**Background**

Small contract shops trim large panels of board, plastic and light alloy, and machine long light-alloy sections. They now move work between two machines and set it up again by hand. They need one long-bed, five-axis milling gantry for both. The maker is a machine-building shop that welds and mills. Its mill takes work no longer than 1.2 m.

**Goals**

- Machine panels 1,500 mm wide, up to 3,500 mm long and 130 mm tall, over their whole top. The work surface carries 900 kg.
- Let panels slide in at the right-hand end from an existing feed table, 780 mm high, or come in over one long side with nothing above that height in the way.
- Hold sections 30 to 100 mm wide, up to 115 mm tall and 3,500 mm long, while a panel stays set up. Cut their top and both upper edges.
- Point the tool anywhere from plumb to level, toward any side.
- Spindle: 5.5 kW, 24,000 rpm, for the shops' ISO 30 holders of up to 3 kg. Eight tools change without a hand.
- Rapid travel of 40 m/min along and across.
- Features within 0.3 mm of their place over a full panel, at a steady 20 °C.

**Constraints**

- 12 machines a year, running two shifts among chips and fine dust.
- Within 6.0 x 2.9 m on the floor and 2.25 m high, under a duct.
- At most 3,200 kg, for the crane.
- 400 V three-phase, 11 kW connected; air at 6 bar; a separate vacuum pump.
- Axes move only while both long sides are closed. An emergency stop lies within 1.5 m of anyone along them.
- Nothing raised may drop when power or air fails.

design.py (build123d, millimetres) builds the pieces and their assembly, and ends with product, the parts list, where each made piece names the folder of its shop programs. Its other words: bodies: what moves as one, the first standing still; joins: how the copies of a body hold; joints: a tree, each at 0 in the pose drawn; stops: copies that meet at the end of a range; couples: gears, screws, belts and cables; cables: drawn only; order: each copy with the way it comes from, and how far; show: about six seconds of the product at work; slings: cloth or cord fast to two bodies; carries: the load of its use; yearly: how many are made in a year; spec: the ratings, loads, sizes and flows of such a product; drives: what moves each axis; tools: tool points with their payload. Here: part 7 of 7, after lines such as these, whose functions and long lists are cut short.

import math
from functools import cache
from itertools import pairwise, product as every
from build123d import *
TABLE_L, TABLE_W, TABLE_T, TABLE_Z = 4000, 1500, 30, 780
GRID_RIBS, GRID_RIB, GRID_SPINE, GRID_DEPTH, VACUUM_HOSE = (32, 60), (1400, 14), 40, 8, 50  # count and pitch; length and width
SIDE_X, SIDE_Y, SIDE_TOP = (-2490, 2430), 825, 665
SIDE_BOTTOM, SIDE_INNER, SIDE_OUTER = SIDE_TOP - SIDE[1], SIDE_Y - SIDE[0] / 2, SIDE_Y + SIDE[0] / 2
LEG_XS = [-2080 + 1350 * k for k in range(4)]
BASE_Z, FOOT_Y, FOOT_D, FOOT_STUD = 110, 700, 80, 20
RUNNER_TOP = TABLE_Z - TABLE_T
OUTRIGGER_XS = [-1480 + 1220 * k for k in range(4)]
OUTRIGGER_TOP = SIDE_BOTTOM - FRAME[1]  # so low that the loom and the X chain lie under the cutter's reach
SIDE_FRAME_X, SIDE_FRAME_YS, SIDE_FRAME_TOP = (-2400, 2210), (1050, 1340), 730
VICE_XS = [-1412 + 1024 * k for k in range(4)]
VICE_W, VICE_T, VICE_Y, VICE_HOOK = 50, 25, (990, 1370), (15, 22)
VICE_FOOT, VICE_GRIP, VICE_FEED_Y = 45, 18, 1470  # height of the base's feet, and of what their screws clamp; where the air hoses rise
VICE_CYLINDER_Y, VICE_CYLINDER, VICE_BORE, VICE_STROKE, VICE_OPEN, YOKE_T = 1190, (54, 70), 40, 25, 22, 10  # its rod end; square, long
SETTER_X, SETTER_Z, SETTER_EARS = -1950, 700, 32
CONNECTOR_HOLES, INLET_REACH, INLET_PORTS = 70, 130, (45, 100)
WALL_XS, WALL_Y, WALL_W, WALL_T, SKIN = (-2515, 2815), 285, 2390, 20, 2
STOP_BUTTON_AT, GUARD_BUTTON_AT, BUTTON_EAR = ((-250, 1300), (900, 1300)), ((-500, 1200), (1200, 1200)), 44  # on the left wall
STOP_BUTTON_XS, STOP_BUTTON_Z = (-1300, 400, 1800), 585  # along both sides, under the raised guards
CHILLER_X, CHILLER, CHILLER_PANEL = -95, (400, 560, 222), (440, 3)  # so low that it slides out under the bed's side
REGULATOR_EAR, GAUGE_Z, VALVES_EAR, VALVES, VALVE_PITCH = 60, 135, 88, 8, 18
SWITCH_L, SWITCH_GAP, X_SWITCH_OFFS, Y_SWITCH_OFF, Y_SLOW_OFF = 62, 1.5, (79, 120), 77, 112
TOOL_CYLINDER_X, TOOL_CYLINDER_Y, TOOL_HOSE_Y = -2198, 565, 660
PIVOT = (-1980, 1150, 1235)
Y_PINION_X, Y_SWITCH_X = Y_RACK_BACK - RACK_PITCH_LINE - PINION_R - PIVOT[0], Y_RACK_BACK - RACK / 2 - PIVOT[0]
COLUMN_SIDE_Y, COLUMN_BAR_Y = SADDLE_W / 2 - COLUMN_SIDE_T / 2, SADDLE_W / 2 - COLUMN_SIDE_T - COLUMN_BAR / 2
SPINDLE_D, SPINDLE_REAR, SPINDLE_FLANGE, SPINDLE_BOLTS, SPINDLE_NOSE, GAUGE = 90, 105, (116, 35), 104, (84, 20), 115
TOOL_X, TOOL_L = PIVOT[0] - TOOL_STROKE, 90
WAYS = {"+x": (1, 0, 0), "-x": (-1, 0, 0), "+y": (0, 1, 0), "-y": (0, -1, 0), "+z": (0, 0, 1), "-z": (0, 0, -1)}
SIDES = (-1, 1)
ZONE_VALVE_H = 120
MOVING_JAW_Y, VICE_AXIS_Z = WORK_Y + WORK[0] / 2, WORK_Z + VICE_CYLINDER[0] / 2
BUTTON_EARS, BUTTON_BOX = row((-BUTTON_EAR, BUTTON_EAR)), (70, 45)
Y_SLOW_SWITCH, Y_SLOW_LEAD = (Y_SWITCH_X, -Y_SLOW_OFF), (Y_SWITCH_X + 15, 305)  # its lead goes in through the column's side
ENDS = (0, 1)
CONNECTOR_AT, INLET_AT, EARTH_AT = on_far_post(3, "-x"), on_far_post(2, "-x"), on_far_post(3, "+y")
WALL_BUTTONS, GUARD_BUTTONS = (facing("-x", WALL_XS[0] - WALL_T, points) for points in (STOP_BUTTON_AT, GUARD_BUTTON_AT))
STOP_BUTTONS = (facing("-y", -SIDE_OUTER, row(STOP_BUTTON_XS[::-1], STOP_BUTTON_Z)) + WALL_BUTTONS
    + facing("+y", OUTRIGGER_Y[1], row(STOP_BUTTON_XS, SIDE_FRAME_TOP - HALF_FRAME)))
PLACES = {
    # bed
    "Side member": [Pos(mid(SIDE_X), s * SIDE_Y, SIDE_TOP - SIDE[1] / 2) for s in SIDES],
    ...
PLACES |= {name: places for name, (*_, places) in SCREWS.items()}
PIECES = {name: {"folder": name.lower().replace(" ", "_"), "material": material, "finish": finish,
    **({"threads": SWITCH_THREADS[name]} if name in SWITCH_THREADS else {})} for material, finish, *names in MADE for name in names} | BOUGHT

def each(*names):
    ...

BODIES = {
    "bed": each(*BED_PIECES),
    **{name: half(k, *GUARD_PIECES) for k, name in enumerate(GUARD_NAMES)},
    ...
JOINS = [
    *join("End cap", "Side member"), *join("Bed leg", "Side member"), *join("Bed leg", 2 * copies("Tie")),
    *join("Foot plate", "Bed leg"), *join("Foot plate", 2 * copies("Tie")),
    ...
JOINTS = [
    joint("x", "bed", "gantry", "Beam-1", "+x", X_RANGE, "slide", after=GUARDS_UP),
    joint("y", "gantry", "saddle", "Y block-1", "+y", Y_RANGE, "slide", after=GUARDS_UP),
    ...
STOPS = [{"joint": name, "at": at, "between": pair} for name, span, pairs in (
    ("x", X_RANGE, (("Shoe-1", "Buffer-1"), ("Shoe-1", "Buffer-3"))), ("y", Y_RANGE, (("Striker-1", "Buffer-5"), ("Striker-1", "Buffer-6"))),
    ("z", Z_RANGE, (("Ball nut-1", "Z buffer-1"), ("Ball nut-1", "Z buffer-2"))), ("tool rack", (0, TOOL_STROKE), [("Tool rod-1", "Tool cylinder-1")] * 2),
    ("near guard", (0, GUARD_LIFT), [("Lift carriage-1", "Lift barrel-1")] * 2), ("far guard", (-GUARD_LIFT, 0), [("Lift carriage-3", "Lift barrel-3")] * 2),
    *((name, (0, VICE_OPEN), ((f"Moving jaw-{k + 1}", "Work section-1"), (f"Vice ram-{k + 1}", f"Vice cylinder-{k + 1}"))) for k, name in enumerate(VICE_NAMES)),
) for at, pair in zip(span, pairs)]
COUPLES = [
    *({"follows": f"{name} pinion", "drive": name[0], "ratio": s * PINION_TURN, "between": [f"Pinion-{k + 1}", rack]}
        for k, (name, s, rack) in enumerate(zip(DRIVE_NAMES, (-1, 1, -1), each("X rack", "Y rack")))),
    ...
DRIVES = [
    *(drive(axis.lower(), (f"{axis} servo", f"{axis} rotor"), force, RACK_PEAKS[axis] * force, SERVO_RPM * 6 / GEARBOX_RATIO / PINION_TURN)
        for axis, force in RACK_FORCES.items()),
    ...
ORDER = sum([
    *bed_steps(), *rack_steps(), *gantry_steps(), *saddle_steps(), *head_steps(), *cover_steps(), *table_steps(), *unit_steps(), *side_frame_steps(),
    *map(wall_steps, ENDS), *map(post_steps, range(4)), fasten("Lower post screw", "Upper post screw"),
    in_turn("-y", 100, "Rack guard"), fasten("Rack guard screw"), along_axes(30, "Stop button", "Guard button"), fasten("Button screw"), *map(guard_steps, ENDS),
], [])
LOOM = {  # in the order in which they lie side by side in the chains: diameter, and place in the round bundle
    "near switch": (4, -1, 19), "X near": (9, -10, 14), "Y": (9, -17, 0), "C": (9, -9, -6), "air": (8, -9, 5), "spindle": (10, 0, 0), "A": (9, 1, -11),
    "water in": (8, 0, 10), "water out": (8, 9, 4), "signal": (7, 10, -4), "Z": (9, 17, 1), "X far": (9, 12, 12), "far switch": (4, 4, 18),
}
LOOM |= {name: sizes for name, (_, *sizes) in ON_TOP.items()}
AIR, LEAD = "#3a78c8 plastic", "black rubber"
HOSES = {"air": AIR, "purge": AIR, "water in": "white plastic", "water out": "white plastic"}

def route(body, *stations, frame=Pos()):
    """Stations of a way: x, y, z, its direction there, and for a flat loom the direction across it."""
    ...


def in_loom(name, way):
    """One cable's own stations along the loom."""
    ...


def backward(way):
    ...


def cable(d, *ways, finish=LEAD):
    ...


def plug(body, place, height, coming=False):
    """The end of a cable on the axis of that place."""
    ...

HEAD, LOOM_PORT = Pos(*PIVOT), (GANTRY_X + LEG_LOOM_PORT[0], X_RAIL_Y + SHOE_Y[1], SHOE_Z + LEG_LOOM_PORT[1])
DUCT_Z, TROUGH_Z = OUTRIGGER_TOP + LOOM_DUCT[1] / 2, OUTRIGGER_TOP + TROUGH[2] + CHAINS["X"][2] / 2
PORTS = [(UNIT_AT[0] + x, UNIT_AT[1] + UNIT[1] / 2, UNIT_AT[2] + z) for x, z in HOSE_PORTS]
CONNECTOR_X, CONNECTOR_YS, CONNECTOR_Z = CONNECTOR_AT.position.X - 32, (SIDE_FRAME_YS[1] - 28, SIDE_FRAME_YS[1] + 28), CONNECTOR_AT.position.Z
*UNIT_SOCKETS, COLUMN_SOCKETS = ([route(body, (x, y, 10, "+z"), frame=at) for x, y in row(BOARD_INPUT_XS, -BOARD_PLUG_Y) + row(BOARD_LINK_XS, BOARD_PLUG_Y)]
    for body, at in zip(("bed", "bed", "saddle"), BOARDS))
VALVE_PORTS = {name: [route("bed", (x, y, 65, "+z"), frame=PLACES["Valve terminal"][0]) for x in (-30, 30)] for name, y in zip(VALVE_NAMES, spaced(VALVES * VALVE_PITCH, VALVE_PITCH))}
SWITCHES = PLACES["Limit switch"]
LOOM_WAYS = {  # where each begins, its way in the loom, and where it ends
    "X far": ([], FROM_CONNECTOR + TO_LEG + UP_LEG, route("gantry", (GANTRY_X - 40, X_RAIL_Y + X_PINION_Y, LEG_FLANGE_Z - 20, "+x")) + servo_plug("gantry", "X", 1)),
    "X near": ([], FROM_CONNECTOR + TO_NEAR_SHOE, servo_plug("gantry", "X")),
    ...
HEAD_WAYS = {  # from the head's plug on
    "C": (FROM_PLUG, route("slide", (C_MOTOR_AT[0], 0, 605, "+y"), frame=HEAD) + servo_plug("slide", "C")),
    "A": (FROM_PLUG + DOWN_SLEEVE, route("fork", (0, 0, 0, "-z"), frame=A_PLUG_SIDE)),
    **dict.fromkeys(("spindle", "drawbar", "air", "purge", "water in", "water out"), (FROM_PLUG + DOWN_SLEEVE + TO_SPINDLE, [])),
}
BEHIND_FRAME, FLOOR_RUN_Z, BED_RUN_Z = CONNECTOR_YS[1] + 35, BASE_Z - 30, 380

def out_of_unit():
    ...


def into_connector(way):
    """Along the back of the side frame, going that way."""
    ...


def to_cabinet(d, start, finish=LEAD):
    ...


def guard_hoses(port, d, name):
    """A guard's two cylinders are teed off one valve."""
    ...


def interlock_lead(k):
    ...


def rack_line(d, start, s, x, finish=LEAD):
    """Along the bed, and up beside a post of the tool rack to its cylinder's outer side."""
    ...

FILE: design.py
def vice_hoses(port):
    """From the valve to the last vice, and on from one to the next."""
    y, z, rise = VICE_CYLINDER_Y + VICE_CYLINDER[1], VICE_AXIS_Z + 12 * SIDES[port], VICE_XS[-1] + 150 + 8 * port
    into = lambda x: route("bed", (x + 42, y + 30, z, "-x"), (x + 12, y, z, "-y"))
    feed = route("bed", (PORTS[1][0], SIDE_FRAME_YS[0], DUCT_Z, "+y"), (CONNECTOR_X + 200, VICE_FEED_Y, DUCT_Z + 8 * port, "-x"),
        (VICE_XS[-1] + 300, VICE_FEED_Y, DUCT_Z + 8 * port, "-x"), (rise, VICE_FEED_Y, 640, "+z"), (rise, VICE_Y[1], z, "-y"))
    return [cable(6, VALVE_PORTS["vices"][port], out_of_unit(), feed, into(VICE_XS[-1]), finish=AIR),
        *(cable(6, route("bed", (b - 12, y, z, "+y"), (b - 42, y + 30, z, "-x")), into(a), finish=AIR) for a, b in pairwise(VICE_XS))]


def button_lead(button, x, drop, way):
    """Out of the underside of a button's box, down its wall, and off that way."""
    under = -BUTTON_BOX[0] / 2
    (px, py, pz), (dx, dy, _) = (button * Pos(x, under - drop, 6)).position, WAYS[way]
    down = [(x, under, 15, "-y")] + [(x, under - 80, 6, "-y"), (x, under - drop + 30, 6, "-y")] * (drop > 150)
    return route("bed", *down, frame=button) + route("bed", (px + 30 * dx, py + 30 * dy, pz, way))


def wall_lead(button, x):
    """Down the left wall and in under it."""
    return button_lead(button, x, button.position.Z - BUTTON_BOX[0] / 2 - FLOOR_RUN_Z, "+x")


def along_wall(off, *ys):
    return route("bed", *((WALL_XS[0] + off, y, FLOOR_RUN_Z, "+y") for y in ys))


def from_wall(z):
    return route("bed", (LEG_XS[0] - 150, BEHIND_FRAME, z, "+x"))


def vacuum_hose(k):
    x, y, z = INLET_AT.position.X - INLET_PORTS[1 - k], SIDE_FRAME_YS[1], INLET_AT.position.Z - CONNECTOR_HOLES + 15
    port, low = SIDES[k] * TABLE_L / 4, OUTRIGGER_TOP - 75
    runs = [(x, 650, low, "-y"), (x - 300, 350, low, "-x"), (port + 300, 0, low, "-x")], [(port, 300, low, "-y")]
    return cable(VACUUM_HOSE, route("bed", (x, y, z, "-z"), (x, y - 160, low, "-y"), (x, 900, low, "-y"), *runs[k], (port, 0, RUNNER_TOP - ZONE_VALVE_H, "+z")), finish="#555555 plastic")


def zone_lead(x):
    return cable(4, route("bed", (x, 90, RUNNER_TOP - 45, "+y"), (x, 160, 600, "-z"), (x, 400, BED_RUN_Z, "+y"), (x, SIDE_FRAME_YS[1] - 60, BED_RUN_Z, "+y"),
        (x + 150, BEHIND_FRAME, 460, "+x")), into_connector("+x"))


REGULATOR_AT, VALVES_AT = PLACES["Air regulator"][0], PLACES["Valve terminal"][0]
RACK_PORT_XS, RACK_SWITCH_XS = (TOOL_CYLINDER_X - 240, TOOL_CYLINDER_X - 15), (TOOL_CYLINDER_X - 225, TOOL_CYLINDER_X - 35)
CABLES = [
    *(cable(LOOM[name][0], start, in_loom(name, way), end, finish=HOSES.get(name, LEAD)) for name, (start, way, end) in LOOM_WAYS.items()),
    *(cable(LOOM[name][0], in_loom(name, way), end, finish=HOSES.get(name, LEAD)) for name, (way, end) in HEAD_WAYS.items()),
    *(cable(4, plug("saddle", SWITCHES[4 + k], SWITCH_L, coming=True), route("saddle", *way, frame=HEAD), backward(COLUMN_SOCKETS[k])) for k, way in enumerate((
        [(Y_SWITCH_X + 8, -60, 480, "+z")], [(Y_SWITCH_X + 8, 60, 450, "+z"), (Y_SWITCH_X + 15, 0, 500, "-y")],
        [(Y_SWITCH_X + 15, -52, 396, "+z"), (Y_SWITCH_X + 15, -50, 520, "+z")],
        [(Y_SLOW_LEAD[0], -COLUMN_SIDE_Y, Y_SLOW_LEAD[1], "+y"), (Y_SWITCH_X + 18, -64, 350, "+z"), (Y_SWITCH_X + 20, -61, 535, "+z")]))),
    to_cabinet(8, route("bed", (CHILLER[0] / 2 - 20, CHILLER[1], 100, "+y"), frame=PLACES["Chiller"][0])),  # chiller
    *(to_cabinet(7, sockets[4]) for sockets in UNIT_SOCKETS),  # control
    cable(4, UNIT_SOCKETS[1][5], route("bed", (CHILLER[0] / 2 + 15, CHILLER[1] + 45, 90, "-x"), (CHILLER[0] / 2 - 20, CHILLER[1], 60, "-y"), frame=PLACES["Chiller"][0])),  # flow switch
    to_cabinet(6, route("bed", (-30, VALVES * VALVE_PITCH / 2 + 5, 15, "+y"), (-30, VALVES_EAR + 50, 90, "+z"), frame=VALVES_AT)),  # valves
    to_cabinet(8, route("bed", (-27.5, -6, GAUGE_Z, "-x"), (-58, 25, GAUGE_Z + 20, "+y"), frame=REGULATOR_AT), AIR),
    cable(8, route("bed", (27.5, -6, GAUGE_Z, "+x"), (58, -6, GAUGE_Z - 35, "-z"), (40, 20, 35, (-1, 2, -2)), frame=REGULATOR_AT),
        route("bed", (35, -VALVES * VALVE_PITCH / 2 - 5, 15, "+y"), frame=VALVES_AT), finish=AIR),
    cable(4, route("bed", (0, 25, GAUGE_Z, "+y"), frame=REGULATOR_AT), route("bed", (0, VALVES_EAR + 60, 110, "+y"), frame=VALVES_AT), backward(UNIT_SOCKETS[1][3])),  # pressure switch
    cable(4, UNIT_SOCKETS[1][2], out_of_unit(), route("bed", (PORTS[1][0], SIDE_Y, 500, "+y"), (OUTRIGGER_XS[-1] + 50, SIDE_FRAME_YS[0] + 50, 640, "-x"),
        (SETTER_X + 100, SIDE_FRAME_YS[0] + 50, 640, "-x"), (SETTER_X, SIDE_FRAME_YS[0] + 56, SETTER_Z - 15, "+z"))),
    *(rack_line(4, start, s, x, AIR) for port, x in zip(VALVE_PORTS["rack"], RACK_PORT_XS) for start in [port + out_of_unit()] for s in SIDES),
    *(rack_line(4, socket + out_of_unit(), 1, x) for socket, x in zip(UNIT_SOCKETS[1], RACK_SWITCH_XS)),
    *vice_hoses(0), *vice_hoses(1), *guard_hoses(0, 6, "lift"), *guard_hoses(1, 4, "brake"), *map(interlock_lead, range(4)),
    *map(vacuum_hose, ENDS), *(zone_lead(at.position.X) for at in PLACES["Zone valve"]),
    cable(4, route("bed", (20, 0, 3, "+x"), (55, 25, 20, "+y"), frame=EARTH_AT), into_connector("-x")[-1:], finish="#8cb81e plastic"),  # earth
    # the stop buttons, one after the other round the machine, and the guards' buttons
    *(cable(5, button_lead(a, -12, 30, "-x"), backward(button_lead(b, 12, 30, "+x"))) for a, b in pairwise(STOP_BUTTONS[:3])),
    cable(5, button_lead(STOP_BUTTONS[2], -12, 30, "-x"), route("bed", (LEG_XS[0] - 80, -SIDE_OUTER - 6, STOP_BUTTON_Z - 65, "-x"),
        (LEG_XS[0] - 160, -SIDE_OUTER - 6, BED_RUN_Z, "-z"), (LEG_XS[0] - 160, -FOOT_Y, FLOOR_RUN_Z, "+y")), backward(wall_lead(STOP_BUTTONS[3], 12))),
    cable(5, wall_lead(STOP_BUTTONS[3], -12), along_wall(100, STOP_BUTTON_AT[0][0] + 100, STOP_BUTTON_AT[1][0] - 100), backward(wall_lead(STOP_BUTTONS[4], 12))),
    cable(5, wall_lead(STOP_BUTTONS[4], -12), from_wall(560), backward(button_lead(STOP_BUTTONS[5], 12, 30, "-x"))),
    *(cable(5, button_lead(a, -12, 30, "+x"), backward(button_lead(b, 12, 30, "-x"))) for a, b in pairwise(STOP_BUTTONS[5:])),
    cable(5, button_lead(STOP_BUTTONS[7], -12, 30, "+x"), into_connector("+x")),
    *(cable(5, wall_lead(button, 0), along_wall(115, *ys), route("bed", (WALL_XS[0] + 150, SIDE_FRAME_YS[1] - 40, 200, (1, 2, 1))), from_wall(450 + 8 * k),
        into_connector("+x")) for k, (button, ys) in enumerate(zip(GUARD_BUTTONS, ((GUARD_BUTTON_AT[0][0] + 115, SIDE_FRAME_YS[0]), ())))),
]

product = {
    "name": "Five-axis milling gantry",
    "yearly": 12,
    "pieces": PIECES,
    "bodies": BODIES,
    "joins": JOINS,
    "joints": JOINTS,
    "stops": STOPS,
    "couples": COUPLES,
    "slings": [["X chain-1", "bed", "gantry"], ["Y chain-1", "gantry", "saddle"], ["Z chain-1", "saddle", "slide"]],  # link chains, which roll and never come taut
    "drives": DRIVES,
    "tools": [{"on": "Spindle shaft-1", "at": (PIVOT[0], PIVOT[1] - GAUGE - TOOL_L, PIVOT[2]), "payload_kg": 3}],
    "cables": CABLES,
    "order": ORDER,
    "show": [
        {"move": {"x": 1200, "y": -900, "a": 90}, "seconds": 1.5},
        {"move": {"z": -240, "spindle": 720}, "seconds": 0.7},
        {"move": {"x": 3000, "y": -1500, "spindle": 2880}, "seconds": 1.5, "steady": True},
        {"move": {"z": -200, "a": 45, "c": 120, "spindle": 3600}, "seconds": 0.8},
        {"move": {"x": 3600, "y": -600, "c": -120, "spindle": 5760}, "seconds": 1.5},
    ],
    "carries": [{"on": each("Spoil board"), "newtons": 9000}],
    "spec": {"grams": 2760000, "volts": 400, "watts": 11000},
}
